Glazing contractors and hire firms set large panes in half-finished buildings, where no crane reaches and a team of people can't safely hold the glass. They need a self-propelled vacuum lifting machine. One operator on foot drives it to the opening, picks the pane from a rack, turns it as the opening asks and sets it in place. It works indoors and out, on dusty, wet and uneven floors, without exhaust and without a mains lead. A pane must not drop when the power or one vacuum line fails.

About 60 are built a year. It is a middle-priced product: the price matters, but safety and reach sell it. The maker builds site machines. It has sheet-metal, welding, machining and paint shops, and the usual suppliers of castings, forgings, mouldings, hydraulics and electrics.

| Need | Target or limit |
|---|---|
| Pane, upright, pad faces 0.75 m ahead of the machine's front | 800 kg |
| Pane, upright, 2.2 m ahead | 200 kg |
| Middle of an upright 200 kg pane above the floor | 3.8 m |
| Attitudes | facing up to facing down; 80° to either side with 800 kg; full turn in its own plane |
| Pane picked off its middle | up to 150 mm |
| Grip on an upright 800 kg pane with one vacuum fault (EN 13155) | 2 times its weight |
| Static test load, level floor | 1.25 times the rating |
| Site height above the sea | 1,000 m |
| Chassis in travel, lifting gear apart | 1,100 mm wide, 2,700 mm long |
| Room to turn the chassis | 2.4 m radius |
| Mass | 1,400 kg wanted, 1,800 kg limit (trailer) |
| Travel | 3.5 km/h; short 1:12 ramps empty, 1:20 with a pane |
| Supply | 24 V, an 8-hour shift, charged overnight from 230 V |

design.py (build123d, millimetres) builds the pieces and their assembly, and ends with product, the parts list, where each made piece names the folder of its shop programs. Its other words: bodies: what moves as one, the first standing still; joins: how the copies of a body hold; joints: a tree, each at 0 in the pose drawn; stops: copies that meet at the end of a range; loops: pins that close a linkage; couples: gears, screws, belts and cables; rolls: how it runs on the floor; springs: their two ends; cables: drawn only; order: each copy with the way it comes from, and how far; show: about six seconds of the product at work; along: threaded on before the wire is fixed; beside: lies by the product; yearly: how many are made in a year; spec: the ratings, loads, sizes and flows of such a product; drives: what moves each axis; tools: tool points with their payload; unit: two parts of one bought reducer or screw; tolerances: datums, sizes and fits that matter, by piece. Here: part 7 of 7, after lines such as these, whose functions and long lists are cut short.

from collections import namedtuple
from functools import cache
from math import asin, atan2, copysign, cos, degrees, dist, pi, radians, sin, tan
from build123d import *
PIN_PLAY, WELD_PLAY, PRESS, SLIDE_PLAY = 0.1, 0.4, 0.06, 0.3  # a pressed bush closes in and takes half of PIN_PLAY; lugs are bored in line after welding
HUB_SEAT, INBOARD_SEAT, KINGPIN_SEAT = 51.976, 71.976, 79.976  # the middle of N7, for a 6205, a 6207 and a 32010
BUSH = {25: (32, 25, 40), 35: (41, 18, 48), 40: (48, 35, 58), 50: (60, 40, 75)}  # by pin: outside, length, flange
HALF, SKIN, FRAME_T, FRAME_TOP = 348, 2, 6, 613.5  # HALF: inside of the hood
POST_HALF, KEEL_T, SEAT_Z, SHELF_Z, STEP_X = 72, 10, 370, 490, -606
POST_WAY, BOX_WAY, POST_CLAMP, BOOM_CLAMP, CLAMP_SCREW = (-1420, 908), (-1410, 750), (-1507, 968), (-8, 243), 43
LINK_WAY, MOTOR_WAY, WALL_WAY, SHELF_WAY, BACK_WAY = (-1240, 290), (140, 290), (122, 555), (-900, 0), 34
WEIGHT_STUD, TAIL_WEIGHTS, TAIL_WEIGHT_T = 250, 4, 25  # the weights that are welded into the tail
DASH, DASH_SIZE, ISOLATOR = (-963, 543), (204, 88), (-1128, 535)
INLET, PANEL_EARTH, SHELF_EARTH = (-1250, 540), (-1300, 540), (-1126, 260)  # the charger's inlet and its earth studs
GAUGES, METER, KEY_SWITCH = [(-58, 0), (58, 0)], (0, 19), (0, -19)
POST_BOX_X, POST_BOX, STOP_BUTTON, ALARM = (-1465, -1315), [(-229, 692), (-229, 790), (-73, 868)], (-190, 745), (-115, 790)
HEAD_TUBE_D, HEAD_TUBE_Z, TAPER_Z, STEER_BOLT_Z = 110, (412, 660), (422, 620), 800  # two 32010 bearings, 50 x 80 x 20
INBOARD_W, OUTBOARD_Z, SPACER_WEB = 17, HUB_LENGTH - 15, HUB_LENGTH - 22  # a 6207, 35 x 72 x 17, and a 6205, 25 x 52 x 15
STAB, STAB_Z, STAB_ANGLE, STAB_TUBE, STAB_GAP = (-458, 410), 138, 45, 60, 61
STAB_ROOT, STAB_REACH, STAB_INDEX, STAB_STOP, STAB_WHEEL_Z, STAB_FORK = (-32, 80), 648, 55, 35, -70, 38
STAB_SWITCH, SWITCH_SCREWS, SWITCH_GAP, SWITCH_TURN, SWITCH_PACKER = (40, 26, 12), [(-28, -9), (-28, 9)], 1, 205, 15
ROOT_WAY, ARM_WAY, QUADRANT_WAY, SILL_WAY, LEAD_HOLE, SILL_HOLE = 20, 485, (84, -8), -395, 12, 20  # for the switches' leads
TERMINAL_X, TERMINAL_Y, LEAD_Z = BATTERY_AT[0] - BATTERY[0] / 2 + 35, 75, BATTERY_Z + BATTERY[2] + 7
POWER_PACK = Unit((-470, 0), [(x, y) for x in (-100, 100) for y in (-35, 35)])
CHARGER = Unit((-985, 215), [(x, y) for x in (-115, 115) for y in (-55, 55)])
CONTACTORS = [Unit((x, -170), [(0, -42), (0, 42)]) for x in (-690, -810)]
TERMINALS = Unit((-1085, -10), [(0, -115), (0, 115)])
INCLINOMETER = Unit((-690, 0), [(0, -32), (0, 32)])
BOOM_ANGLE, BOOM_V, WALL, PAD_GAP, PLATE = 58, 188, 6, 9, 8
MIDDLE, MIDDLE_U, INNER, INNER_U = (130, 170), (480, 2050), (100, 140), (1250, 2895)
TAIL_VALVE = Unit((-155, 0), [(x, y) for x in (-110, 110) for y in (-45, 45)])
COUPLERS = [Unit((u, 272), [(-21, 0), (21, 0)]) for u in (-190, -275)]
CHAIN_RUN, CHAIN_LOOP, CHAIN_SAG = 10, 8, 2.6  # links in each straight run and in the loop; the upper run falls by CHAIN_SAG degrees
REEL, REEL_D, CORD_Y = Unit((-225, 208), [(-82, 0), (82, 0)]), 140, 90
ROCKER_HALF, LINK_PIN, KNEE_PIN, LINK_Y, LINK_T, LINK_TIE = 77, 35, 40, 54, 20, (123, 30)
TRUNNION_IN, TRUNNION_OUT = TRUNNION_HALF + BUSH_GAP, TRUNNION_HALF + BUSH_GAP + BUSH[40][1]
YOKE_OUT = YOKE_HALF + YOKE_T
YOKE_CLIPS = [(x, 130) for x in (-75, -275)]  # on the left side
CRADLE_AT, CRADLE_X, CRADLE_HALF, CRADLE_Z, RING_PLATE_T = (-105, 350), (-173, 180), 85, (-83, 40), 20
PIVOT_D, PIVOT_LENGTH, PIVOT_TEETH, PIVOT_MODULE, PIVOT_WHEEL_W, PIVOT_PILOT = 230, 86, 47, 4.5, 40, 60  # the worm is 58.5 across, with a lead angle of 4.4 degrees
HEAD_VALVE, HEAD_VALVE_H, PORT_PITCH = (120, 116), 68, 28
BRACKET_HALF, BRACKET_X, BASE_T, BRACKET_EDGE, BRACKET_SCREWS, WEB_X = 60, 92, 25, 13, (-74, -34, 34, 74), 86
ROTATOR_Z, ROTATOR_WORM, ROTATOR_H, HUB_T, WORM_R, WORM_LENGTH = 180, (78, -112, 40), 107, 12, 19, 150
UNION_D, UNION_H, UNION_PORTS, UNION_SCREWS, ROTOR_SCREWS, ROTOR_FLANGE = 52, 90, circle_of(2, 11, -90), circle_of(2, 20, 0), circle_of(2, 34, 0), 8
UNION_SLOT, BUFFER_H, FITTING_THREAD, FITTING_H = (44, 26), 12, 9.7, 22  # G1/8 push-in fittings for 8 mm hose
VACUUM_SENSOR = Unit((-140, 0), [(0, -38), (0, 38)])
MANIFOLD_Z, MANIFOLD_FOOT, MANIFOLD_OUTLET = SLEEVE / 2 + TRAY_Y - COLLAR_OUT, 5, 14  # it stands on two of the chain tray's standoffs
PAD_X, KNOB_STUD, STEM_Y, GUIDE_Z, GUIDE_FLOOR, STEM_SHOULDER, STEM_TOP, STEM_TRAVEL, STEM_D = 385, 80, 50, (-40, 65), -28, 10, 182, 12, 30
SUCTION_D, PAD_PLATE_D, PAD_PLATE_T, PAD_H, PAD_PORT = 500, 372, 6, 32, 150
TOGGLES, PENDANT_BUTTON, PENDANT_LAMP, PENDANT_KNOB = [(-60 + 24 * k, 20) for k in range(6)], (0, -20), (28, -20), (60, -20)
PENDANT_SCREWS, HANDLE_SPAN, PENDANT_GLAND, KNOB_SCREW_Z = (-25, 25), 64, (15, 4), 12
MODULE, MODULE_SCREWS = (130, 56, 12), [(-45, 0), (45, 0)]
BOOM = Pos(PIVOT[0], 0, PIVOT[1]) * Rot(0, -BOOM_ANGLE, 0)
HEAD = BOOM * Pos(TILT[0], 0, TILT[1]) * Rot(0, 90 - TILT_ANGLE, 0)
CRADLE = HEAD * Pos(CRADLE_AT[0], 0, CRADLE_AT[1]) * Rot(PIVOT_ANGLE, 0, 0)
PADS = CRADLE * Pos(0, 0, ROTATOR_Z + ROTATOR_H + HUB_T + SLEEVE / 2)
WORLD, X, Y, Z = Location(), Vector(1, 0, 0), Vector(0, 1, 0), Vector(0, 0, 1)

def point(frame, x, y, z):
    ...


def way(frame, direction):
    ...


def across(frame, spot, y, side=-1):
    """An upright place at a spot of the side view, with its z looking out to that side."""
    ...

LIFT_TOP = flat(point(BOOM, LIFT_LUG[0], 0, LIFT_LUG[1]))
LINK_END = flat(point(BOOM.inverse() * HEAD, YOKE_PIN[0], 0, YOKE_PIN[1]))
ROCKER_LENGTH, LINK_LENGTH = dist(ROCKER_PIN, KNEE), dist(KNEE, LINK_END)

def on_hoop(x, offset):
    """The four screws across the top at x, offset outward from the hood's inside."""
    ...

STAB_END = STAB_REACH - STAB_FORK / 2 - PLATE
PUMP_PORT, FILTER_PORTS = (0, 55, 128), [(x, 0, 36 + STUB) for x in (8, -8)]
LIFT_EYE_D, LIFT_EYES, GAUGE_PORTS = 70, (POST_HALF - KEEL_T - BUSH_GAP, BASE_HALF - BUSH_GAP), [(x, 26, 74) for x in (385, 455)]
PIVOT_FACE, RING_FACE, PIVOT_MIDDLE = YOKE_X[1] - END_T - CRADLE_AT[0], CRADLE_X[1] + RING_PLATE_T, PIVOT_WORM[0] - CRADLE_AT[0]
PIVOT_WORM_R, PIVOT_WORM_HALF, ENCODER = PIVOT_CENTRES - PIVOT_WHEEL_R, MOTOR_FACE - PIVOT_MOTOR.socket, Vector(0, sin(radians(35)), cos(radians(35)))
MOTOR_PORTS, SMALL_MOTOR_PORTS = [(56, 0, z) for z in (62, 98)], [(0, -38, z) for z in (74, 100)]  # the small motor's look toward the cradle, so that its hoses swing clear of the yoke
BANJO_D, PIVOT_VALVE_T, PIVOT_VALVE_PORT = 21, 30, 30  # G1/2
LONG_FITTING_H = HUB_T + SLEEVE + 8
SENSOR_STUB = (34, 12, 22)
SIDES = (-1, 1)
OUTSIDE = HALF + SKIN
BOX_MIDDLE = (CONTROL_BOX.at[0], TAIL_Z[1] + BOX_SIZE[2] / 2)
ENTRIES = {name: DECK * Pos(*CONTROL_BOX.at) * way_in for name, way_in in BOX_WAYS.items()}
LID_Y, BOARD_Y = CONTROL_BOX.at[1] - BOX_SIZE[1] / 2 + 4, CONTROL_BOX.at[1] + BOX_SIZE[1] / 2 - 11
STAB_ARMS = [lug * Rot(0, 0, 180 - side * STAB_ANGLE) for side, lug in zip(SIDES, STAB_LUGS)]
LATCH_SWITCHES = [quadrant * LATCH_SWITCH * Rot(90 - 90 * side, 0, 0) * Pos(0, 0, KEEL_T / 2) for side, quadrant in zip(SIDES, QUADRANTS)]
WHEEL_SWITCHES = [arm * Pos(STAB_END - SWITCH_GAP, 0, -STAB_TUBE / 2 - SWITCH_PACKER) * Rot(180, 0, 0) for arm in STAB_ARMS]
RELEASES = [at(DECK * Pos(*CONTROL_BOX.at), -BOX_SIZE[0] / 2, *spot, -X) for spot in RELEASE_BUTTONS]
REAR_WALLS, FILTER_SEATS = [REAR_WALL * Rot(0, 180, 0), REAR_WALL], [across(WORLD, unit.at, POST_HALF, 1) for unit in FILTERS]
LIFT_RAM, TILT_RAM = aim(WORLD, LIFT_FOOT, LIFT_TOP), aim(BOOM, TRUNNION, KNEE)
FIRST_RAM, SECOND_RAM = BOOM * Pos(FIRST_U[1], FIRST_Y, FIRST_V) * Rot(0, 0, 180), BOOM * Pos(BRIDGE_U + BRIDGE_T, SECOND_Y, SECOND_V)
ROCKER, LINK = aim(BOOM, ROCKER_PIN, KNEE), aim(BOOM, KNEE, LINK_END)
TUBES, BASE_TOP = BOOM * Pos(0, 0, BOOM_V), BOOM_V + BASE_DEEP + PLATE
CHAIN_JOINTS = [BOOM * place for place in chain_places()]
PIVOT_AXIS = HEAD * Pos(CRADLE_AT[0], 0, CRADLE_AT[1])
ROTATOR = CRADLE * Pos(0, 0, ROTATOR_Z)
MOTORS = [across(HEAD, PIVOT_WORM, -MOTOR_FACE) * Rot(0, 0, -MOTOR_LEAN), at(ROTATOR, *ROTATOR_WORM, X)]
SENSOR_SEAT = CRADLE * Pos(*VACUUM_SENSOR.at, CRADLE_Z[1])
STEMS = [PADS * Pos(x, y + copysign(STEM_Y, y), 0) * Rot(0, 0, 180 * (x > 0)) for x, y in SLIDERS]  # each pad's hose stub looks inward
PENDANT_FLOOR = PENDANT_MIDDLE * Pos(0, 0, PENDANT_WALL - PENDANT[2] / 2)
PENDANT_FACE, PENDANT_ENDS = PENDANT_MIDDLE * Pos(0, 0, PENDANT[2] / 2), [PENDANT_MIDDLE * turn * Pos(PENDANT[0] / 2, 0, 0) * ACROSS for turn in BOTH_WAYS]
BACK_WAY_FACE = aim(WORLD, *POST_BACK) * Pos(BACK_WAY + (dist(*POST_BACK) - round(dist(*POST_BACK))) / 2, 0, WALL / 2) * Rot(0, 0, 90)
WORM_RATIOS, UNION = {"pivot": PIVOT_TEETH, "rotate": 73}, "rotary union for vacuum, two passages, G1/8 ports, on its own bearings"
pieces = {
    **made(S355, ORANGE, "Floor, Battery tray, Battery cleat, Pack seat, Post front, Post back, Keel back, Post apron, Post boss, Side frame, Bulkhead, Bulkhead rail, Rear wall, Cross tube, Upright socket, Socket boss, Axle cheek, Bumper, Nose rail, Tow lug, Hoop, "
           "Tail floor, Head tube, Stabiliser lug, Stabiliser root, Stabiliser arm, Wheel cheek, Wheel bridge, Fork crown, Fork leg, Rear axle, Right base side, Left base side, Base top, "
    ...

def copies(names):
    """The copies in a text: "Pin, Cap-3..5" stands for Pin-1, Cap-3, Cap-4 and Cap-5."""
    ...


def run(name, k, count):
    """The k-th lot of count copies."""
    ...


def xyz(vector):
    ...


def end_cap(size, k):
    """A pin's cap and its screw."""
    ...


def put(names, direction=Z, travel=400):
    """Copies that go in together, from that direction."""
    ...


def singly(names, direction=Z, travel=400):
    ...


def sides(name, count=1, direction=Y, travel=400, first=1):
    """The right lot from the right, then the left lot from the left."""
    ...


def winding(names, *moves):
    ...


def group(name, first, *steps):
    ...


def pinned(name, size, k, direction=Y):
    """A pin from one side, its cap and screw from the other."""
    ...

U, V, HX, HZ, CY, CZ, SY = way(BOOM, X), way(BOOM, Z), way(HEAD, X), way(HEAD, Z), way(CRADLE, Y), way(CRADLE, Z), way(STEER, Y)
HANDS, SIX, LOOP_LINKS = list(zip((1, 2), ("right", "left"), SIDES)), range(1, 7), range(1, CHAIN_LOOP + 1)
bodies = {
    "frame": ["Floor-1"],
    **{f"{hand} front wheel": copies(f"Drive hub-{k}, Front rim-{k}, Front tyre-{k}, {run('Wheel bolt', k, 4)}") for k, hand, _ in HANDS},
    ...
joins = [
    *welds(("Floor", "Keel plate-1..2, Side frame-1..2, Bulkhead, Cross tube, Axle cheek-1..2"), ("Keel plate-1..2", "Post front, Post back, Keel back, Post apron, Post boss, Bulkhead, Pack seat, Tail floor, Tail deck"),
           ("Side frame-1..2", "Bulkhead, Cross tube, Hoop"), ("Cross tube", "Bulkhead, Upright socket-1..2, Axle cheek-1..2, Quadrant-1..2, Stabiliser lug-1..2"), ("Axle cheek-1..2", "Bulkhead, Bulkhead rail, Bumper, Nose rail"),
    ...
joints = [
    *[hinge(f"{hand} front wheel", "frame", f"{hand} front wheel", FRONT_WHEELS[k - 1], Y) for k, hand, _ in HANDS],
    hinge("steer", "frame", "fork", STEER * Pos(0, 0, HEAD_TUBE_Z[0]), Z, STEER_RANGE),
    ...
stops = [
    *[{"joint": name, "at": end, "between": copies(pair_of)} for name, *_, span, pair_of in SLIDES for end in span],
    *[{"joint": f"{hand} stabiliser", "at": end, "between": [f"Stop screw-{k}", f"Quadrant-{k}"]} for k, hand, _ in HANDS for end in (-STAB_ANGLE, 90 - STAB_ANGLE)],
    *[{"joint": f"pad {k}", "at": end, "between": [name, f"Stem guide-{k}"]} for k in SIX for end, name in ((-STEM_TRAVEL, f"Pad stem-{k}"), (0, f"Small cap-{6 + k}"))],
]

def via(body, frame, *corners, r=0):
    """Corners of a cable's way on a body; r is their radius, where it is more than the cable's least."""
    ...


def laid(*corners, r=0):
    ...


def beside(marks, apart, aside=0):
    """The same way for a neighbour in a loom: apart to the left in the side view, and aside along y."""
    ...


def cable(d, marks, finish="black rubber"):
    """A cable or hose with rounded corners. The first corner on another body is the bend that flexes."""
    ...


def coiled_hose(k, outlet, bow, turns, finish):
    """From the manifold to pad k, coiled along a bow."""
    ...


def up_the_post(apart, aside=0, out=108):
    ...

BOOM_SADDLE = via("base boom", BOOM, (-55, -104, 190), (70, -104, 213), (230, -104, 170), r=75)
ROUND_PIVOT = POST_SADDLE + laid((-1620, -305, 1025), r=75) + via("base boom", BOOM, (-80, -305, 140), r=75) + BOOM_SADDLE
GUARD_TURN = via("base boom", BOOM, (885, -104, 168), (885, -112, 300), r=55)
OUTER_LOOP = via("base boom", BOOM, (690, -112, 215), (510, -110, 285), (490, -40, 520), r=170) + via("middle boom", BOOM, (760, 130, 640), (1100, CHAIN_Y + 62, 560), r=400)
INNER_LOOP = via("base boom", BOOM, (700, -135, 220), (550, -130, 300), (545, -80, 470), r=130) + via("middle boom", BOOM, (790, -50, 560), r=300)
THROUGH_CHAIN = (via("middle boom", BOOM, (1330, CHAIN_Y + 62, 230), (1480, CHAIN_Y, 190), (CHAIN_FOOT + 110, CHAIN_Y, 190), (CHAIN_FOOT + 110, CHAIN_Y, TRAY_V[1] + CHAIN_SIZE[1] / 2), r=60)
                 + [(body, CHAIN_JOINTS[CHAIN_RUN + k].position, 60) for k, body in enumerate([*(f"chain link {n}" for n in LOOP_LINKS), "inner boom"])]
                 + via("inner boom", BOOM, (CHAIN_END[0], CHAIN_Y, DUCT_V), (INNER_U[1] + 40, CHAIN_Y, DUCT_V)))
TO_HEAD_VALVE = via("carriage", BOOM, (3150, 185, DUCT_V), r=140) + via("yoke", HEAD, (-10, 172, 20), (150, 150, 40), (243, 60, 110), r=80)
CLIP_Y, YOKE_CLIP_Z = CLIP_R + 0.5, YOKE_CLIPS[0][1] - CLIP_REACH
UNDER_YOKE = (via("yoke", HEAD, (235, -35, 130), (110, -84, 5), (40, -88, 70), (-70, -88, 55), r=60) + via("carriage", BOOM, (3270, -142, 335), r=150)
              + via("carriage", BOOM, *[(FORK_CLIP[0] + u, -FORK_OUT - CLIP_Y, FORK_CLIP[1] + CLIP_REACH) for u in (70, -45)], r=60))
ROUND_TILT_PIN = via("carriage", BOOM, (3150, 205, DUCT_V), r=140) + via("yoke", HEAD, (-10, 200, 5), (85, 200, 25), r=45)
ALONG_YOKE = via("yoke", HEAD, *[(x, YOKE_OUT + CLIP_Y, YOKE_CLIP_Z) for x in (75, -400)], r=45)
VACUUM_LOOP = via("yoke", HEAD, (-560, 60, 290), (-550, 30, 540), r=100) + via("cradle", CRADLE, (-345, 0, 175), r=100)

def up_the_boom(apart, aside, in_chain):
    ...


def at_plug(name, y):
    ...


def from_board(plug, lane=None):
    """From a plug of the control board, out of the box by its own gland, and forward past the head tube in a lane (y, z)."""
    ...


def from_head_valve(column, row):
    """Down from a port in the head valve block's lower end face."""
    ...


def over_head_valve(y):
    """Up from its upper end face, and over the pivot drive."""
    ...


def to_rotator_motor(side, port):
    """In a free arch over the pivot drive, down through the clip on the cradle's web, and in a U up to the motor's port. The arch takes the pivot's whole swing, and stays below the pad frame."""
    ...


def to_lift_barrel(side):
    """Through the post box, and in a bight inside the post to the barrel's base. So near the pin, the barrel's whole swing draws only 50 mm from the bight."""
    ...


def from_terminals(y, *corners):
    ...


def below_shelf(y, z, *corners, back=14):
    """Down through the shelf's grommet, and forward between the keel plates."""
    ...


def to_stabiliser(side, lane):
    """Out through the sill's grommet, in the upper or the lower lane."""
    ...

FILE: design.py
def from_battery(y, *corners):
    """From a terminal into the room behind the battery, where the lead has slack for sliding it out."""
    return laid((TERMINAL_X - 9, y, LEAD_Z), (LINK_WAY[0], y, LEAD_Z), *corners)


def from_pack(y, z, *corners):
    """An oil hose that goes back between the keel plates, under the shelf."""
    return laid((POWER_PACK.at[0] - 75, y, z), *corners)


def at_filter(k, port):
    x, y, z = FILTER_PORTS[port]
    return via("frame", FILTER_SEATS[k], (x, y, z), (x, y, z + 46))


def at_sensor(end, side, far):
    x, y, z = SENSOR_STUB
    return via("cradle", SENSOR_SEAT, *[(end * (x + more), side * y, z) for more in (0, far)])


RED_HOSE, BLUE_HOSE, RED_LEAD = "#9c2530 plastic", "#33449a plastic", "#b3161b rubber"
EARTH_LEAD, WIRE_Z, TWINS = "#7fb52a plastic", SHELF_Z + 30, (-1, 1)

# Supply, 24 V from two 12 V 200 Ah batteries in series:
#   drive rail, 200 A, 35 mm2: 250 A main fuse, isolator, contactor 2, traction controller, which feeds the transaxle's three phases, brake and encoder, and the steering gear with its potentiometer;
#   pump rail, 170 A, 35 mm2: main fuse, isolator, contactor 1, power pack. While it runs, the traction controller is held to 60 A;
#   control rail, 10 A, 1.5 mm2: from ahead of the main fuse through the terminal block's 15 A fuse and the isolator's second pole to the control board. The vacuum stays on whatever the drives do;
#     with the isolator off nothing draws current, and its auxiliary contact disarms the alarm's back-up cell;
#   charger, 25 A, 6 mm2: through the terminal block's 30 A fuse. Its mains inlet has a fuse, and an earth wire each to the left panel and to the shelf.
# Each branch of the control rail has a fuse of its own: 5 A for each vacuum pump in the terminal block; on the board 5 A for the stop chain, and resettable ones for pendant, radio, sensors, alarm and hood.
# The stop chain is wired: both contacts of the stop button, the key switch, and then the radio receiver's stop relay or the pendant's switch, whichever the key has chosen.
# It feeds both contactor coils, the three valve blocks and the two release buttons; when it breaks, the brake closes and no pad can be released.
# Release takes both hands and the board's leave: each valve (6 W, holding without current) has its plus through a guarded button of its own, and its minus through the board, only while no pane hangs on the boom.
# The board switches both vacuum pumps (3 A each), both contactor coils and the alarm, and reads the vacuum switches, the key switch and the keypad.
# The four stabiliser switches are wired in series: "out" means that both plungers are down in their 90 degree holes, and both forks are home with the wheel down.
# Its CAN cables reach the traction controller, the radio receiver, the pendant's input module, the chassis inclinometer, the three valve blocks, and through these the load sensors, the boom sensor, the vacuum sensor and the pivot's encoder.
# From the lift cylinder's pressures, the boom's length and angle, the head's slope and the pivot's angle it works out load and reach. It blocks the moves that leave the load chart,
# and stops the pivot at 90 degrees or 3.5 kN m: 800 kg at 45 degrees, 550 kg at 90. With a pane and without the stabilisers out, it stops the boom at 20 degrees and holds the pivot at the middle.
# With the pivot at 15 degrees, full side shift and steering lock, 800 kg picked 165 mm off its middle would bring it within 4.9 degrees of tipping sideways. Anywhere on its stabilisers it has 7.9.
# From 2 degrees of cross slope it sounds the alarm, and allows only lowering and drawing in. With a pane on a boom that is out or above 20 degrees it holds travel to 0.5 km/h.
# Oil, 10 l/min at 150 bar, goes from the power pack to the three valve blocks, and from there to five cylinders and two orbital motors.
# Two vacuum circuits, red and blue, serve three pads each: pads, manifold, rotary union, vacuum sensor, filter, release valve with the gauge on its pad side, tank, check valve, pump.
# The tank's switch only runs the pump; the alarm sounds and the boom won't rise when the sensor reads less than -0.75 bar at the pads, which the pumps reach up to 1300 m above the sea.
# At that vacuum and a friction of 0.6 a pad holds 8280 N along the glass. With one circuit lost, an upright 800 kg puts 3050 N on the worst pad, and 3610 N if it is picked 165 mm off its middle.
# A cable of several cores is drawn as one, and hoses and cables end without their fittings
cables = [
    cable(12, from_battery(-118, (LINK_WAY[0], -220, LINK_WAY[1]), (LINK_WAY[0], 220, LINK_WAY[1])) + from_battery(118)[::-1]),
    cable(12, from_battery(-268, (-1290, -240, 585), (-1060, -215, 585), (-954, -200, 538)), RED_LEAD),
    cable(12, laid((-954, -140, 538), (-1040, -150, 538), (-1122, -200, 530), (-1122, -320, 530)), RED_LEAD),
    cable(12, laid((-1134, -320, 540), (-1134, -200, 550), (-1040, -180, 604), (-815, -186, 604)), RED_LEAD),
    cable(12, laid((-805, -186, 604), (-695, -186, 604)), RED_LEAD),
    cable(12, laid((-685, -154, 602), (-596, -154, 602), (-596, -154, 480), (-533, -154, 480)), RED_LEAD),
    cable(12, laid((-810, -149, 604), (-810, -50, 604), (-786, 70, 568), (-786, 153, 568)), RED_LEAD),
    cable(12, from_battery(268, (-1260, 160, 634), (-758, 160, 634), (-758, 160, 574))),
    cable(12, laid((-758, 153, 568), (-758, 20, 568), (-594, -100, 568), (-594, -100, 442), (-527, -100, 442))),
    *[cable(10, laid((-730 + 28 * k, 160, 574), (-730 + 28 * k, 160, 652 - 12 * k), (-574 - 12 * k, 130, 652 - 12 * k), (-574 - 12 * k, 130, 304 - 12 * k), (-260, 126, 304 - 12 * k),
                     (-230, 51 - 18 * k, 358), (-165, 51 - 18 * k, 358))) for k in range(3)],
    cable(6, laid((-720, 265, 576), (-720, 265, 612), (-590, 146, 612), (-590, 146, 295), (-250, 145, 295), (-184, 160, 290))),
    cable(9, laid((-740, 265, 576), (-740, 265, 622), (-1300, 122, 620), (-1470, 122, 628), (-1540, 92, 700), (-1570, 90, 800), (-1740, 84, 800), (-1790, 80, 775))),
    *[cable(7, from_terminals(y, (x, y, WIRE_Z), (x, CHARGER.at[1] - 70, WIRE_Z)), lead) for x, y, lead in ((-1005, 52, RED_LEAD), (-1015, 64, "black rubber"))],
    cable(8, laid((INLET[0], OUTSIDE - 30, INLET[1]), (INLET[0], 215, INLET[1]), (-1150, 215, 532), (-1087, 215, 532))),
    cable(3, laid((INLET[0] - 7, OUTSIDE - 30, INLET[1]), (INLET[0] - 7, 295, INLET[1]), (PANEL_EARTH[0] + 20, 295, INLET[1]), (PANEL_EARTH[0] + 3, HALF - 6.2, INLET[1])), EARTH_LEAD),
    cable(3, laid((INLET[0] + 7, OUTSIDE - 30, INLET[1]), (INLET[0] + 7, 285, INLET[1]), (-1165, SHELF_EARTH[1], SHELF_Z + 9), (SHELF_EARTH[0] - 5, SHELF_EARTH[1], SHELF_Z + 9)), EARTH_LEAD),
    *[cable(10, from_board(plug, (-66, 659 + 14 * side)) + laid((-1570, -56, 660 + 6 * side), (-1520, -26, 672 + 6 * side), (-1460, -24, 672 + 6 * side), (-1345, 6 * side - 14, WIRE_Z),
                                                          (TERMINALS.at[0] - 22, 6 * side - 14, WIRE_Z))) for plug, side in (("power", -1), ("coils", 1))],
    cable(8, from_terminals(-100, (-1015, -100, 526), (-1000, -195, 538), (-954, -200, 538)), RED_LEAD),
    cable(8, from_terminals(88, (-850, 88, WIRE_Z), (-835, 210, 568), (-758, 215, 568), (-758, 167, 568))),
    *[cable(6, from_terminals(y, (unit.at[0], y, WIRE_Z), (unit.at[0], -140, WIRE_Z))) for y, unit in zip((-46, -56), CONTACTORS)],
    cable(7, from_terminals(78, (-840, 78, WIRE_Z), (-822, 265, 614), (-750, 265, 614), (-750, 265, 576))),
    *[cable(6, from_terminals(y, (-1020, y, WIRE_Z), (x, -240, DASH[1] + z), (DASH[0], -323, DASH[1] + z))) for y, x, z in ((-80, -985, METER[1]), (-90, -980, KEY_SWITCH[1]))],
    *[cable(5, laid((-1563, y, 726), (BOX_WAY[0] + 12 + 6 * k, y, 726), (BOX_WAY[0] + 12 + 6 * k, 36, 734), (-1370 + 6 * k, 36, 822))
            + via("lift barrel", LIFT_RAM, (75, 36 + 5 * k, 52 - 4 * k), (port[0] - 70, 38 + 5 * k, 52 - 4 * k), (port[0] - 45, 104, port[2]), (port[0], 104, port[2]), (port[0], port[1] + 46, port[2])))
      for k, (port, y) in enumerate(zip(GAUGE_PORTS, (-109, -115)))],
    *[cable(4, to_stabiliser(side, -1) + laid(*[(STAB[0] + QUADRANT_WAY[0], side * (STAB[1] - QUADRANT_WAY[1]), z) for z in (130, 78)])
            + via("frame", LATCH_SWITCHES[k - 1], *[(-STAB_SWITCH[0] - out, 0, STAB_SWITCH[2] / 2) for out in (14, 0)])) for k, _, side in HANDS],
    *[cable(4, to_stabiliser(side, 1) + laid((-352, side * 364, 154), (-358, side * 402, 154))
            + via(f"{hand} stabiliser", STAB_ARMS[k - 1], *[(x, -side * ROOT_WAY, 0) for x in (STAB_ROOT[0] - 25, STAB_ROOT[1] + 60)], (ARM_WAY, 0, 0))
            + via(f"{hand} stabiliser", WHEEL_SWITCHES[k - 1], *[(x, 0, STAB_SWITCH[2] / 2) for x in (ARM_WAY - STAB_END + SWITCH_GAP, -STAB_SWITCH[0])])) for k, hand, side in HANDS],
    cable(5, from_terminals(42, (-790, 42, WIRE_Z), (-750, 0, WIRE_Z - 4), (INCLINOMETER.at[0] - 26, 0, WIRE_Z - 4))),
    cable(7, laid((TERMINALS.at[0] - 22, -95, WIRE_Z), (-1150, -95, WIRE_Z), (-1150, -240, WIRE_Z), (ISOLATOR[0] - 5, -280, ISOLATOR[1] - 7), (ISOLATOR[0] - 5, -320, ISOLATOR[1] - 7))),
    cable(4, laid((TERMINALS.at[0] - 22, -32, WIRE_Z), (-1335, -32, WIRE_Z), (-1390, -50, 690), (-1390, -50, 738), (-1390, -90, 738), (-1340, ALARM[0], ALARM[1] - 6), (-1435, ALARM[0], ALARM[1] - 6))),
    *[cable(4, laid(at_plug("release", BOARD_Y - 1.6), at_plug("release", end.Y), *[(x, end.Y, end.Z) for x in (end.X + 55, end.X)]))
      for end in (point(button, 0, 0, -30) for button in RELEASES)],
    cable(5, via("base boom", BOOM, (REEL.at[0], 108, REEL.at[1] + REEL_D / 2), (REEL.at[0], 108, 305), (-335, 100, 335), (-335, 20, 335), (TAIL_VALVE.at[0] - 95, 20, 335))),
    cable(1.5, via("base boom", BOOM, (REEL.at[0] + REEL_D / 2 + 12, CORD_Y, BOOM_V)) + via("inner boom", BOOM, (INNER_U[1] - WALL, CORD_Y, BOOM_V)), "stainless steel"),
    cable(5, over_head_valve(42) + via("yoke", PIVOT_AXIS, *[PIVOT_MIDDLE * X + ENCODER * (PIVOT_D / 2 + out) for out in (65, 22)])),
    cable(5, over_head_valve(-42) + via("cradle", CRADLE, (190, -20, 160), (130, -20, 100), (VACUUM_SENSOR.at[0], -20, 105), (VACUUM_SENSOR.at[0], -20, CRADLE_Z[1] + 36))),
    *[cable(6, below_shelf(side * 5, 250, (-503, side * 5, 250), (-503, side * 120, 285), (-510, side * 205 - 45, 285), (-535, side * 205 - 45, 169))) for side in SIDES],
    *[cable(5, below_shelf(side * y, 262, (x, side * y, 262), (x, side * 90, 272), (x + 38, side * 115, z), (-402, side * reach, z), (-402, side * reach, 330)))
      for side in SIDES for y, x, z, reach in ((11, -436, 356, 174), (17, -446, 378, 236))],
    *[cable(6, from_board(plug, (-72 - 6 * side, 659)) + laid((-1560, -68 - 3 * side, 650), (-1518, -38, 672), (-1420, -38, 690), (-1395, -38, 755), (-1395, -85, 755), (-1345, y, z), (x, y, z)))
      for plug, side, (y, z), x in (("stop", -1, STOP_BUTTON, -1420), ("alarm", 1, ALARM, -1435))],
    cable(6, from_board("radio") + laid((-1935, 150, 645), (-1740, 150, 660), (-1700, 140, 690), (-1667, 140, 690))),
    cable(7, from_board("post valves", (-78, 671))[:-1] + laid((-1680, -78, 671), (-1650, -68, 700), (-1615, -66, 700), (-1615, -90, 700))),
    cable(4, laid(at_plug("keypad", BOARD_Y - 1.6), at_plug("keypad", BOARD_Y - 30), (BOX_MIDDLE[0], LID_Y + 20, BOX_MIDDLE[1] - 50), (BOX_MIDDLE[0], LID_Y - 4, BOX_MIDDLE[1] - 50))),
    cable(6, from_board("pendant")),
    cable(6, via("frame", ENTRIES["pendant"], (0, 0, 50), (0, 0, 115)) + laid((-1975, 190, 645), (-1760, 440, 655), (-1720, 450, 4), (200, 520, 4), (520, 100, 4), (560, -644, 4), r=90)
          + via("frame", PENDANT_ENDS[0], (*PENDANT_GLAND, 75), r=40) + via("frame", PENDANT_ENDS[0], (*PENDANT_GLAND, -7), (PENDANT_GLAND[0], -10, -24))),
    *[cable(2.5, via("frame", PENDANT_FACE, (x, y, -deep)) + via("frame", PENDANT_FLOOR, (x, y, MODULE[2])))
      for (x, y), deep in (*((spot, 18) for spot in TOGGLES), (PENDANT_BUTTON, 19), (PENDANT_KNOB, 12))],
    *[cable(1.2, via("frame", PENDANT_FACE * Pos(*PENDANT_LAMP), (1.27 * side, 0, -8)) + via("frame", PENDANT_FLOOR * Pos(*PENDANT_LAMP), (1.27 * side, 0, MODULE[2]))) for side in TWINS],
    cable(7, from_board("boom valves", (-78, 647)) + laid((-1570, -50, 648), (-1518, -12, 668), (-1440, 10, 680), (POST_WAY[0], 39, 760)) + up_the_post(24)[2:] + beside(ROUND_PIVOT, 24)[:-1]
          + via("base boom", BOOM, (85, -110, 345), (45, -6, 345), (-20, -6, 345))),
    cable(7, via("base boom", BOOM, (-20, -6, 336), (40, -6, 336), (60, -108, 340), (84, -108, 240)) + beside(ROUND_PIVOT, 24)[-1:] + beside(GUARD_TURN + OUTER_LOOP + THROUGH_CHAIN, 7) + beside(TO_HEAD_VALVE, 11)
          + via("yoke", HEAD, (249, 85, 200), (249, 85, CRADLE_AT[1] - 1.5 * PORT_PITCH - 13))),

    *[cable(13, from_pack(-37, 460 + 7 * side, (-1180 + 7 * side, -43, 460 + 7 * side), (-1180 + 7 * side, -43, 615 + 7 * side), (-1255, 7 * side - 122, 622 + 7 * side),
                          (-1470, 7 * side - 122, 628), (-1520, 7 * side - 122, 662), (-1563, 7 * side - 122, 662)))
      for side in TWINS],
    *[cable(11, to_lift_barrel(side)) for side in TWINS],
    *[cable(13, from_pack(37, z, (-1200, 37, z)) + up_the_post(apart) + up_the_boom(apart, 0, (-8, 7 * side)) + beside(TO_HEAD_VALVE, 0, 7 * side) + from_head_valve(3, side > 0)[::-1])
      for side, z, apart in ((-1, 468, -16), (1, 454, -3))],
    # The couplers' hoses pass the clamp by, each in a wide loop of its own
    *[cable(10, from_pack(37, 449 - apart, (-1230, 37, 449 - apart)) + up_the_post(apart, -12, 170) + laid((-1385, -out, z), (-1590, -out, z + 20), r=110)
            + via("base boom", BOOM, (u, -104, v - 160), (u, -104, v - 95), r=90)) for ((u, v), _), apart, out, z in zip(COUPLERS, (8, 19), (335, 345), (910, 893))],
    *[cable(10, via("base boom", BOOM, (u, -104, v + 75), (u, -104, 412), (end, -15, 412), (end, -15, BASE_TOP + 85))) for ((u, v), _), end in zip(COUPLERS, (-190, -235))],
    *[cable(10, via("base boom", BOOM, (-60, -26, 305 + 14 * k), (50 + 14 * k, -26, 312 + 14 * k), (60 + 14 * k, -124, 320)) + beside(BOOM_SADDLE[1:] + GUARD_TURN, 11 * k - 16, -19)[1:]
            + beside(INNER_LOOP, 11 * (k % 2) - 5, aside) + via("middle boom", frame, *end))
      for k, (aside, frame, end) in enumerate(((-6, FIRST_RAM, [(960, -5, 85), (850, -5, 56)]), (-6, FIRST_RAM, [(960, 5, 100), (800, 10, 70)]),
                                               (6, SECOND_RAM, [(-960, -10, 150), (-800, -8, 29)]), (6, SECOND_RAM, [(-960, 4, 160), (-780, 8, 29)])))],
    *[cable(10, from_head_valve(1, side > 0) + beside(UNDER_YOKE + via("tilt barrel", TILT_RAM, (-120, -135, -60), (-440, -70, -50), (-460, -20, 107), (-230, -15, 117), r=65), 6 * side, -5)
            + via("tilt barrel", TILT_RAM, (-105, 14 * side, 75))) for side in TWINS],
    *[cable(9, from_head_valve(2, side > 0) + beside(UNDER_YOKE, 6 * side, 5) + via("inner boom", BOOM, (2975, -135, 380 + 6 * side), (2970, 8 * side - 25, 376), (2966, 8 * side - 25, 290),
            (2926, 8 * side - 25, 258), (2926, 8 * side - 25, 185), (2950, 8 * side - 25, 155))) for side in TWINS],
    *[cable(10, from_head_valve(0, k) + via("yoke", HEAD, (290, -70 - 20 * k, 130)) + via("yoke", MOTORS[0], port + 70 * X, port))
      for k, port in enumerate(Vector(x + PIVOT_VALVE_T, PIVOT_VALVE_PORT, z) for x, _, z in MOTOR_PORTS[::-1])],
    *[cable(10, to_rotator_motor(side, port)) for side, port in zip(TWINS, SMALL_MOTOR_PORTS[::-1])],

    *[cable(8, laid((-560, y + 55, 246), (-560, y + 55, 358), (-456, y, 358), (-456, y, 317)), hose) for y, hose in ((-205, RED_HOSE), (205, BLUE_HOSE))],
    cable(6, laid((-426, -174, 285), (-478, -174, 285), (-478, -200, 340), (-590, -270, 345), (-590, -270, DASH[1]), (DASH[0] + 58, -270, DASH[1]), (DASH[0] + 58, -323, DASH[1])), RED_HOSE),
    cable(6, laid((-426, 236, 285), (-478, 236, 285), (-478, 200, 340), (-575, 100, 345), (-575, 100, 590), (-575, -260, 590), (DASH[0] - 58, -255, 570), (DASH[0] - 58, -323, DASH[1] + 4)), BLUE_HOSE),
    *[cable(8, laid((-378, side * 205 + 31, 285), (-351, side * 205 + 31, 285), (-351, side * 95, 280), (-470, side * 95, 280), (-470, side * 32, 280), (-1100, side * 32, 280), (-1345, 48 + 5 * side, 520),
                    (BOX_WAY[0] - 16, 20 + 8 * side, 690), (BOX_WAY[0] - 16, 20 + 8 * side, BOX_WAY[1] - 8 * side), (BOX_WAY[0] - 16, 165, BOX_WAY[1] - 8 * side)) + at_filter(k, 0)[::-1], hose)
      for k, (side, hose) in enumerate(((-1, RED_HOSE), (1, BLUE_HOSE)))],
    *[cable(8, at_filter(k, 1) + laid((POST_WAY[0], 165, POST_WAY[1] - apart)) + up_the_post(apart)[3:] + up_the_boom(apart, 0, (7, 10 * side))
            + beside(ROUND_TILT_PIN + ALONG_YOKE + VACUUM_LOOP, 0, 5 * side) + at_sensor(-1, side, 45)[::-1]) for k, (side, apart) in enumerate(((-1, 8), (1, 16)))],
    cable(24, via("yoke", HEAD, (YOKE_CLIPS[0][0] + 20, YOKE_OUT + CLIP_Y, YOKE_CLIP_Z)) + ALONG_YOKE[1:] + VACUUM_LOOP + via("cradle", CRADLE, (-275, 0, 113)), "#2c2e34 rubber"),  # the sleeve round both
    *[cable(8, at_sensor(1, side, 30) + via("cradle", CRADLE, (x, y, 70), (x, y, ROTATOR_Z - BASE_T - FITTING_H)), hose) for side, (x, y), hose in zip(TWINS, UNION_PORTS, (RED_HOSE, BLUE_HOSE))],
    *[cable(8, via("pad frame", ROTATOR, (x, y, ROTATOR_H + LONG_FITTING_H)) + via("pad frame", PADS, (x, y, MANIFOLD_Z - 3)), hose) for (x, y), hose in zip(UNION_PORTS, (RED_HOSE, BLUE_HOSE))],
    coiled_hose(1, 240, (-150, -330), 13, BLUE_HOSE), coiled_hose(2, 300, (-230, -620), 18, RED_HOSE), coiled_hose(3, 180, (-190, -70), 4, RED_HOSE),
    coiled_hose(4, 0, (190, -70), 4, BLUE_HOSE), coiled_hose(5, 120, (-150, 330), 13, BLUE_HOSE), coiled_hose(6, 60, (150, 330), 13, RED_HOSE),
]


def shimmed_slides(before):
    """Two above, two below, two on the right and two on the left, each on its shim."""
    return [put(run(name, before + k + 1, count), direction) for k, direction in enumerate((V, -V, -Y, Y)) for name, count in (("Slide shim", 2), ("Tail slide", 2), ("Slide screw", 4))]


order = [
    {"put": ["Floor-1"]},
    put("Cross tube", X), put("Bulkhead"), put("Keel plate-1", Z, 1300), put("Post front, Post back, Keel back, Post apron", Y), put("Keel plate-2", Y), put("Post boss", Y), put("Pack seat"),
    put("Bulkhead rail", X), *sides("Axle cheek"), *sides("Rear wall"), *sides("Side frame", travel=200), *sides("Battery tray"), put("Battery cleat-1..4"), put("Hoop"), put("Upright socket-1..2"), *sides("Socket boss", 2, travel=100), put("Nose rail", X), put("Bumper", X), put("Tow lug-1..2", X),
    put("Tail floor", -Z), put("Tail deck", -X, 700), put("Head tube"), put("Tail wall", -X), *sides("Weight hanger"), *singly(f"Tail weight-1..{TAIL_WEIGHTS}", -Z),
    *sides("Quadrant"), *sides("Stabiliser lug"),
    put("Post box back, Post box front", -Y), put("Post box", -Y), *sides("Boom bush"), put("Grease nipple-11", X, 60), put("Grease nipple-16", -X, 60),
    put("Keel grommet-1, Keel grommet-3", -Y, 60), winding("Keel grommet-2", -25 * Y, 45 * X, -98 * Z, -500 * Y), put("Keel grommet-4", Y, 60), put("Shelf grommet-2", X, 60),
    *[put(f"Wall grommet-{k}", way(wall, Z), 30) for k, wall in enumerate(REAR_WALLS, 1)], put("Post grommet", way(BACK_WAY_FACE, Z), 30), winding("Vacuum pump-1..2", 20 * Z, 100 * X, 700 * Z),

    put("Transaxle, Drive hub-1..2", -Z), put("Axle shim-1..2", -Z), *sides("Axle bolt", 4),
    group("fork", "Fork crown", put("Kingpin"), put("Fork leg-1..2", -Z), put("Rear axle", SY, 500)),
    put("Kingpin bearing cone-1, Kingpin bearing cup-1", -Z), put("Kingpin seal", -Z), put("@fork", -Z, 500), put("Kingpin bearing cone-2, Kingpin bearing cup-2"), put("Kingpin spacer"), put("Kingpin top seal"), put("Kingpin nut"),
    put("Steering gear, Steering sleeve"), put("Steering gear screw-1..4"), put("Steering bolt", -SY), put("Steering nut", SY), put("Steering cover"), put("Cover screw-1..2"),
    *[step for k, hand, side in HANDS for step in (
        group(f"{hand} hub", f"Rear hub-{k}", put(f"Inboard bearing inner-{k}, Inboard bearing outer-{k}", -side * SY, 100), put(f"Hub spacer-{k}", side * SY, 100),
              put(f"Hub bearing inner-{k}, Hub bearing outer-{k}", side * SY, 100)),
        put(f"@{hand} hub", side * SY), *[put(name, side * SY) for name in end_cap("Small", 2 + k)], put(f"Rear rim-{k}, Rear tyre-{k}", side * SY), put(run("Wheel bolt", 2 + k, 4), side * SY),
        put(f"Front rim-{k}, Front tyre-{k}", side * Y), put(run("Wheel bolt", k, 4), side * Y), put(f"Shackle-{k}", X), put(f"Shackle pin-{k}", side * Y))],
    *[step for k, hand, side in HANDS for out in [way(STAB_ARMS[k - 1], X)] for step in (
        group(f"{hand} stabiliser", f"Stabiliser root-{k}", put(f"Stabiliser arm-{k}", out), *singly(f"Switch packer-{k}, Arm grommet-{k}, Stabiliser switch-{k + 2}", -Z, 60),
              put(run("Switch screw", k + 2, 2), -Z, 60)),
        group(f"{hand} wheel fork", f"Wheel stub-{k}", *singly(f"Wheel cheek-{2 * k - 1}, Wheel bridge-{k}, Wheel cheek-{2 * k}", out), put(f"Stabiliser wheel-{k}", -Z),
              put(f"Stabiliser bolt-{k}", out), put(f"Stabiliser nut-{k}", -out, 60)),
        put(f"Sill grommet-{k}", side * Y, 60), put(f"Stabiliser switch-{k}", -Z, 60), put(run("Switch screw", k, 2), -Z, 60),
        put(f"@{hand} stabiliser", side * Y), *pinned(f"Stabiliser pin-{k}", "Small", k, Z), put(f"Stop screw-{k}", -Z, 60), put(f"Plunger body-{k}, Plunger pin-{k}"),
        put(f"@{hand} wheel fork", out), put(f"Fork lock pin-{k}"))],

    put("Vacuum tank-1..2"), put("Floor screw-1..12"), put("Check valve-1..2, Vacuum switch-1..2, Release valve-1..2"),
    winding("Power pack", 12 * Z, 1500 * X), winding("Pack screw-1..4", 230 * Z, 1500 * X),
    group("shelf", "Shelf", put("Shelf grommet, Traction controller, Charger, Contactor-1..2, Main fuse, Terminal block, Chassis inclinometer, Earth washer"), put("Unit screw-1..18, Shelf earth screw")),
    put("@shelf"), put("Shelf screw-1..6"), put("Vacuum filter-1..2", Y), put("Filter screw-1..4", Y), put("Stop button, Vacuum alarm", -X),
    *[winding(f"Panel nut-{k}", 60 * X, (665 - spot[1]) * Z, -500 * Y) for k, spot in ((9, ALARM), (8, STOP_BUTTON))], put("Hose clamp-1", -Y), put("Clamp screw-1", -Y),
    group("control box", "Control box", put("Box gland-1..6", Y, 60), put("Box gland-7, Pendant socket, Release button-1..2", -X, 60), winding("Panel nut-11..12", 40 * X, -200 * Y),
          put("Control board", -Y), put("Board screw-1..6", -Y), put("Control lid", -Y), put("Lid screw-1..4", -Y), put("Keypad", -Y)),
    put("@control box"), put("Lift valve block, Radio receiver"), put("Deck screw-1..6"),
    *sides("Weight bolt", 2), *[step for name in "ABCDE" for first in (1, 3) for step in sides(f"Weight {name}", first=first)], *sides("Weight nut", 2),

    put("Roof", X, 1200), put("Hoop screw-1..2"), *[put(f"Hoop screw-{2 + k}", way(on_hoop(0, 0)[1 + k], Z)) for k in (1, 2)],
    group("nose", "Nose ridge", *singly("Right shoulder, Left shoulder"), put("Right nose side", -Y), put("Left nose side", Y), put("Nose face", X)),
    put("@nose", Z, 600), put("Hoop screw-5..6"), *[put(f"Hoop screw-{6 + k}", way(on_hoop(0, 0)[1 + k], Z)) for k in (1, 2)], put("Face screw-1..5", X), put("Sight window", Y),
    group("right panel", "Right panel", put("Door", -Y), put("Door hinge-1..2, Door leaf-1..2, Door latch-1..2, Latch handle-1..2, Dash plate, Isolator", -Y), put("Hinge screw-1..8, Panel nut-5..7", Y), put("Latch cam-1..2", Y),
          put("Cam screw-1..2", Y), put("Dash screw-1..4, Vacuum gauge-1..2, Battery meter, Key switch", -Y), put("Dash nut-1..4, Panel nut-1..4", Y)),
    group("left panel", "Left panel", put("Mains inlet, Panel earth screw", Y), put("Panel nut-10, Earth nut", -Y)),
    *[step for k, hand, side in HANDS for step in (
        put(f"Battery foam-{5 * k - 4}..{5 * k - 2}, {run('Battery glide', k, 2)}", side * Y), group(f"{hand} battery", f"Battery-{k}", put(f"Battery pull-{k}")),
        put(f"@{hand} battery", side * Y), group(f"{hand} strap", f"Battery strap-{k}", put(f"Battery foam-{5 * k - 1}..{5 * k}", X, 60)),
        put(f"@{hand} strap", side * Y), winding(f"Strap screw-{k}", 60 * Z, 400 * side * Y))],
    winding("@right panel", -26 * X, -400 * Y), put("@left panel", Y), *sides("Side screw", 15), put("Window screw-1..4", -Y), put("Pane washer-1..4", Y), put("Pane screw-1..4", Y),

    group("middle boom", "Middle tube", put("Collar top", V), put("Collar bottom", -V), put("Right collar side", -Y), put("Left collar side", Y), *singly("Collar lug, Collar bridge", V),
          put("Collar packer-1..2", U), put("Middle tail plate", -U), *shimmed_slides(0), put("Middle strip", -V), put("Strip screw-1..3", -V)),
    group("inner boom", "Inner tube", put("Tip flange", U), put("Tip cheek-1..2", U), put("Shift sleeve-1..2", Y), put("Boom bush-3, Boom bush-5", -Y), put("Boom bush-4, Boom bush-6", Y),
          put("Grease nipple-12", -V, 60), put("Grease nipple-13", V, 60), put("Inner tail plate", -U), *shimmed_slides(4), put("Inner strip", -V), put("Strip screw-4..6", -V)),
    group("base roller", "Base roller", *sides("Roller bush")), group("collar roller", "Collar roller", *sides("Roller bush", first=3)),
    group("duct", "Chain duct", put("Duct post", U)),
    group("first cylinder", "First telescope barrel, First telescope rod", put("Holding valve", V), put("Holding valve screw-1..2", V)),

    group("boom", "Base top", put("Base end", -V), put("Right base side", -Y), put("Base bottom", Y), put("Left base side", Y), *sides("Pivot doubler"), put("Anchor lug", V),
          put("@middle boom", U, 800), put("@base roller", -V), *pinned("Base roller pin", "Small", 5), put("@inner boom", U, 1000), put("@collar roller", -V), *pinned("Collar roller pin", "Small", 6),
          *[winding(f"{name}-{k}", 200 * U, (-1) ** k * 200 * Y) for k in range(1, 5) for name in ("Mouth shim", "Mouth slide")],
          *[step for pad, seat in (("Base wear pad", 0), ("Collar wear pad", 5)) for first, last, direction in ((1, 2, -Y), (3, 4, Y), (5, 5, V)) for step in (
              put(f"{pad}-{first}..{last}", direction), *[put(f"{name}-{seat + first}..{seat + last}", direction) for name in ("Pad shim", "Wear pad plate")],
              put(f"Wear pad screw-{4 * (seat + first) - 3}..{4 * (seat + last)}, Grease nipple-{seat + first}..{seat + last}", direction))],
          put("@first cylinder", V), *pinned("Anchor pin", "Medium", 1, -Y), *pinned("Collar pin", "Medium", 2),
          put("Second telescope barrel, Second telescope rod", V), put("Barrel screw-1..2", U), *pinned("Tip pin", "Medium", 3),
          put("Tray standoff-1..4", Y), put("Chain tray", Y), put("Tray screw-1..4", Y), put("@duct", Y), put("Duct screw-1..2", -U, 60),
          *[{"put": [name], "in_place": "threaded"} for name in copies("Lower chain, Chain link-1..8, Upper chain")], put("Chain screw-1..2", -V, 60),
          *sides("Chain end screw"), put("Telescope valve block", V), put("Tail valve screw-1..4", V), put("Tail cover", V), put("Cover screw-3..4", V),
          put("Hydraulic coupler-1..2, Hose guard, Handbook tube, Hose clamp-2", -Y), put("Coupler screw-1..4, Guard screw-1..3, Handbook tube screw-1..2, Clamp screw-2", -Y), put("Boom sensor", Y), put("Reel screw-1..2", Y)),
    put("@boom", V), put("Boom pin", Y), put("Pin keeper", -Y), put("Keeper screw-1..2, Cap screw with thread lock-24", -Y),
    group("lift cylinder", "Lift barrel, Lift rod", *sides("Head bush", first=6), *sides("Head bush", first=8), put("Grease nipple-17..18", way(LIFT_RAM, -Z), 60), put("Load sensor-1..2", Y)),
    put("@lift cylinder", X), *pinned("Lift foot pin", "Large", 1), *pinned("Lift rod pin", "Large", 2), put("Pin lock screw-1..3", Y),

    put("Shift barrel, Shift rod", Y), put("Shift barrel screw-1..2", Y), put("Shift barrel nut", -Y),
    group("carriage", "Carriage plate", put("Carriage lug-1..2", -U), put("Carriage fork-1..2", U), put("Carriage gusset-1..4", U), *sides("Lug rib", 2), put("Tilt boss", Y), *sides("Head bush"),
          *sides("Trunnion boss"), put("Head bush-4", Y, 60), put("Head bush-5", -Y, 60), put("Grease nipple-14", -V, 60)),
    put("@carriage", U), *pinned("Shift bar-1", "Bar", 1), *pinned("Shift bar-2", "Bar", 2), put("Shift shim-1..2", -U, 100), *sides("Shift rod screw"),
    group("rocker", "Rocker boss", *sides("Rocker plate"), *sides("Link bush"), put("Grease nipple-15", way(ROCKER, -Z), 60)),
    put("@rocker", way(ROCKER, X)), *pinned("Rocker pin", "Medium", 4),
    group("tilt cylinder", "Tilt barrel, Tilt rod", *sides("Head bush", first=10), put("Grease nipple-21", way(TILT_RAM, -Z), 60)), put("@tilt cylinder", V), *sides("Trunnion pin"),
    put("Journal screw-1..2", way(TILT_RAM, Z)), *sides("Trunnion cover"), *sides("Trunnion screw", 3), *sides("Grease nipple", first=19),
    *[group(f"{hand} link", f"Tilt link-{k}", put(f"Link bush-{2 + k}, Knee bush-{k}", side * Y)) for k, hand, side in HANDS],
    group("link", "@right link", put("Link tie", Y), put("@left link", Y), *sides("Tie bolt")),
    put("@link", way(LINK, X)), *pinned("Knee pin", "Large", 4), put("Pin lock screw-5", Y),
    group("yoke", "Yoke floor", *sides("Yoke side"), put("Yoke pin end, Yoke drive end", HZ), put("Link boss-1..2, Yoke belly", -HZ)),
    put("@yoke", HZ), *pinned("Tilt pin", "Large", 3), put("Pin lock screw-4", Y), *pinned("Link pin", "Medium", 5),
    put("Hose clip-1", -Y), put("Clamp screw-3", -Y), put("Hose clip-2..3", Y), put("Clamp screw-4..5", Y),
    group("cradle", "Cradle channel", put("Cradle floor", -CZ), put("Cradle pin end", -HX), put("Cradle drive end", HX), put("Cradle boss", -HX), put("Rotator bracket-1..2", CZ), put("Bracket web-1..2", CZ),
          put("Hose clip-4", HX, 60), put("Clamp screw-6", HX, 60), put("Head bush-3", -HX), put("Ring dowel, Ring diamond pin", HX), put("Pivot drive, Pivot ring, Pivot worm", HX), put("Pivot ring screw-1..8", HX), put("Vacuum sensor", CZ), put("Sensor screw-1..2", CZ)),
    put("@cradle", HZ), put("Cradle pin", -HX), put("Cradle pin screw-1..3", -HX), put("Pivot dowel, Pivot diamond pin", HX), put("Pivot drive screw-1..12", HX),
    *[put(name, direction) for k, direction in ((1, -Y), (2, -CY)) for name in (f"Small cap-{12 + k}", f"Blanking screw-{k}")],
    put("Motor adapter", -Y), put("Orbital motor, Motor shaft", -Y), put("Motor screw-1..2", -Y), put("Pivot holding valve", way(MOTORS[0], X)), put("Banjo bolt-1..2", way(MOTORS[0], X)),
    put("Head valve block", HX), put("Head valve screw-1..4", HX), put("Head guard", HX), put("Cover screw-5..6", HX),
    group("rotator", "Rotator base", put("Rotator dowel, Rotator diamond pin", CZ), put("Rotator, Rotator ring, Rotator worm", CZ), put("Rotator screw-1..6", -CZ), put("Rotator motor, Rotator motor shaft", HX),
          put("Rotator motor screw-1..2", HX)),

    *[group(f"crossbar {k}", f"Cross sleeve-{k}", *sides("Cross socket", 1, HX, first=2 * k - 1)) for k in (1, 2)],
    group("union", "Rotary union, Union rotor", put("Rotor fitting-1..2", CZ), put("Union buffer-1..2", -CZ)),
    group("pad frame", "Hub plate", put("Hub sleeve", CZ), *sides("Hub socket", 1, HX), put("Hub dowel, Hub diamond pin", CZ), put("Spine", CY, 1300), put("@crossbar 1", -CY, 600), put("@crossbar 2", CY, 600),
          put("Spine bolt-1..4", CZ), put("Spine nut-1..4", -CZ), put("Outer arm-1, Outer arm-3, Middle arm-1", -HX), put("Outer arm-2, Outer arm-4, Middle arm-2", HX),
          put("Arm bolt-1..6", CZ), put("Arm nut-1..6", -CZ), put("@union", -CZ), put("Rotor screw-1..2", -CZ), put("@rotator", -CZ), put("Hub screw-1..8", CZ),
          put("Union screw-1..2, Union fitting-1..2", -CZ), put("Tray standoff-5..6", CZ), put("Vacuum manifold", CZ), put("Manifold screw-1..2", CZ)),
    put("@pad frame", CZ), put("Bracket shim-1..2", -HX, 200), *sides("Bracket dowel", 1, CY), *sides("Bracket screw", 4, CY),
    *[step for k in SIX for step in (
        group(f"pad {k}", f"Pad stem-{k}", *singly(f"Suction plate-{k}, Stem washer-{k}, Stem bolt-{k}, Suction pad-{k}", CZ), put(run("Suction screw", k, 6), -CZ)),
        group(f"holder {k}", f"Pad slider-{k}", put(f"Stem guide-{k}, Slider nut-{k}", CZ), put(f"Stem spring-{k}", CZ), put(f"@pad {k}", CZ), *[put(name, -CZ) for name in end_cap("Small", 6 + k)]),
        put(f"@holder {k}", (-1) ** k * HX), put(f"Slider knob-{k}", -CZ, 100))],

    group("pendant end", "Pendant handle cap", put("Pendant handle", X, 60), put("Handle screw-1..2", -X, 60)),
    group("cable end", "Pendant cable cap", put("Pendant gland", -X, 60), put("Gland nut", X, 60)),
    group("pendant", "Pendant case", winding("Axis toggle-1..6, Pendant switch, Pendant lamp, Speed potentiometer", 20 * Y, 200 * X), put("Toggle nut-1..6, Bush nut-1..2", -Y, 60),
          put("Speed knob", -Y, 60), put("Knob screw", X, 30), put("Input module", X, 200), put("Module screw-1..2", Y, 60),
          put("@cable end", -X, 60), put("@pendant end", X, 60), put("Pendant screw-1..4", Y, 60)),
    put("@pendant"), put("Radio transmitter, Radio panel, Radio paddles"),
]

product = {
    "name": "Self-propelled glazing robot, 800 kg",
    "yearly": 60,
    "pieces": pieces,
    "bodies": bodies,
    "joins": joins,
    "joints": joints,
    "stops": stops,
    "loops": [{"between": list(between), "at": xyz(place.position), "axis": [0, 1, 0]} for between, place in (
        (("lift rod", "base boom"), across(WORLD, LIFT_TOP, 0)), (("tilt rod", "rocker"), LINK), (("link", "yoke"), across(BOOM, LINK_END, 0)),
        ((f"chain link {CHAIN_LOOP}", "inner boom"), CHAIN_JOINTS[CHAIN_RUN + CHAIN_LOOP]))],
    "couples": [{"follows": f"{joint} rotor", "drive": joint, "ratio": WORM_RATIOS[joint], "between": [f"{name} worm-1", f"{name} ring-1"], "unit": True}
                for joint, name in (("pivot", "Pivot"), ("rotate", "Rotator"))],
    "springs": [{"copy": f"Stem spring-{k}", "from": ["pad frame", xyz(point(STEMS[k - 1], 0, 0, GUIDE_FLOOR))], "to": [f"pad {k}", xyz(point(STEMS[k - 1], 0, 0, STEM_SHOULDER))]} for k in SIX],
    "rolls": {"along": [1, 0, 0], "wheels": [[f"{hand} front wheel", f"Front tyre-{k}"] for k, hand, _ in HANDS] + [[f"{hand} rear wheel", f"Rear tyre-{k}"] for k, hand, _ in HANDS]},
    "drives": [
        *[{"joint": f"{hand} front wheel", "by": ["Transaxle-1", f"Drive hub-{k}"], "rated": 150, "peak": 300, "speed": 290, "brake": True} for k, hand, _ in HANDS],
        {"joint": "steer", "by": ["Steering gear-1", "Steering sleeve-1"], "rated": 300, "peak": 450, "speed": 20, "brake": True},
        # The hydraulic drives are rated at 135 bar, and peak at 150.
        # Only the transaxle has a friction brake: a worm holds steering and rotation, a worm and a holding valve the pivot, and a holding or shut valve each cylinder
        {"joint": "lift", "by": ["Lift barrel-1", "Lift rod-1"], "rated": 49000, "peak": 54000, "speed": 2.6, "brake": True},  # with the boom level; two thirds of it at the top
        {"joint": "first telescope", "by": ["First telescope barrel-1", "First telescope rod-1"], "rated": 26000, "peak": 29000, "speed": 80, "brake": True},  # going out; half of it coming in
        {"joint": "second telescope", "by": ["Second telescope barrel-1", "Second telescope rod-1"], "rated": 26000, "peak": 29000, "speed": 80, "brake": True},  # going out; two thirds of it coming in
        {"joint": "side shift", "by": ["Shift barrel-1", "Shift rod-1"], "rated": 35000, "peak": 39000, "speed": 15, "brake": True},
        {"joint": "tilt", "by": ["Tilt barrel-1", "Tilt rod-1"], "rated": 11800, "peak": 13100, "speed": 5, "brake": True},  # the least with a pane upright; half of it fully tucked under
        {"joint": "pivot", "by": ["Orbital motor-1", "Motor shaft-1"], "rated": 3500, "peak": 5300, "speed": 5, "brake": True},  # the gear's rating, and 130 bar with 40% through the worm
        {"joint": "rotate", "by": ["Rotator motor-1", "Rotator motor shaft-1"], "rated": 1300, "peak": 1500, "speed": 6, "brake": True},  # 800 kg picked 165 mm off its middle
    ],
    "tools": [{"on": "Vacuum manifold-1", "at": xyz(point(PADS, 0, 0, STEM_TOP + PAD_PLATE_T + PAD_H)), "payload_kg": 800}],  # with the boom in; 390 kg half out, and 200 kg as far as 2.25 m ahead
    "cables": cables,
    "order": order,
    "tolerances": {
        **{name: {"features": [{"at": [(BUSH[d][0] + PRESS) / 2, 0, -BUSH[d][1] / 2], "size": "js6"}]} for name, d in (("Roller bush", 25), ("Link bush", LINK_PIN), ("Head bush", 40), ("Boom bush", 50))},
        **{name: {"features": [{"at": [BUSH[d][0] / 2, 0, z], "size": "JS7"} for z in seats]} for name, d, seats in (
            ("Post boss", 50, [40]), ("Shift sleeve", 50, [60]), ("Tilt boss", 40, [60]), ("Cradle boss", 40, [-20]), ("Trunnion boss", 40, [TRUNNION_IN + 15]),
            ("Rocker boss", LINK_PIN, [55]), ("Base roller", 25, [-55, 55]), ("Collar roller", 25, [-50, 50]))},
        "Knee bush": {"features": [{"at": [(BUSH[KNEE_PIN][0] + PRESS) / 2, 0, -BUSH[LINK_PIN][1] / 2], "size": "js6"}]},
        "Tilt link": {"features": [{"at": [x + BUSH[d][0] / 2, 0, 0], "size": "JS7"} for x, d in ((0, KNEE_PIN), (LINK_LENGTH, LINK_PIN))]},
        "Rear hub": {"features": [{"at": [d / 2, 0, z + 7], "size": "JS7"} for d, z in ((INBOARD_SEAT, 0), (HUB_SEAT, OUTBOARD_Z))]},
        "Head tube": {"features": [{"at": [KINGPIN_SEAT / 2, 0, z + 10], "size": "JS7"} for z in TAPER_Z]},
    },
    "beside": copies("Pendant case, Radio transmitter, Radio panel, Radio paddles"),
    "show": [
        {"move": {"first telescope": -800, "second telescope": -600, "tilt": -60}, "seconds": 1.2},
        {"move": {"lift": -45, "tilt": -23, "pivot": -7, "steer": 12}, "seconds": 1.2},
        {"move": {"roll": 600, "side shift": 50, "second telescope": -300}, "seconds": 1},
        {"move": {"rotate": 90, "pivot": 20, "side shift": 0}, "seconds": 1.2},
        {"move": {"lift": 0, "tilt": 0, "pivot": 0, "rotate": 0, "first telescope": 0, "second telescope": 0, "steer": 0}, "seconds": 1.6},
    ],
    "spec": {"grams": 1400000, "volts": 24, "run_hours": 8},
}
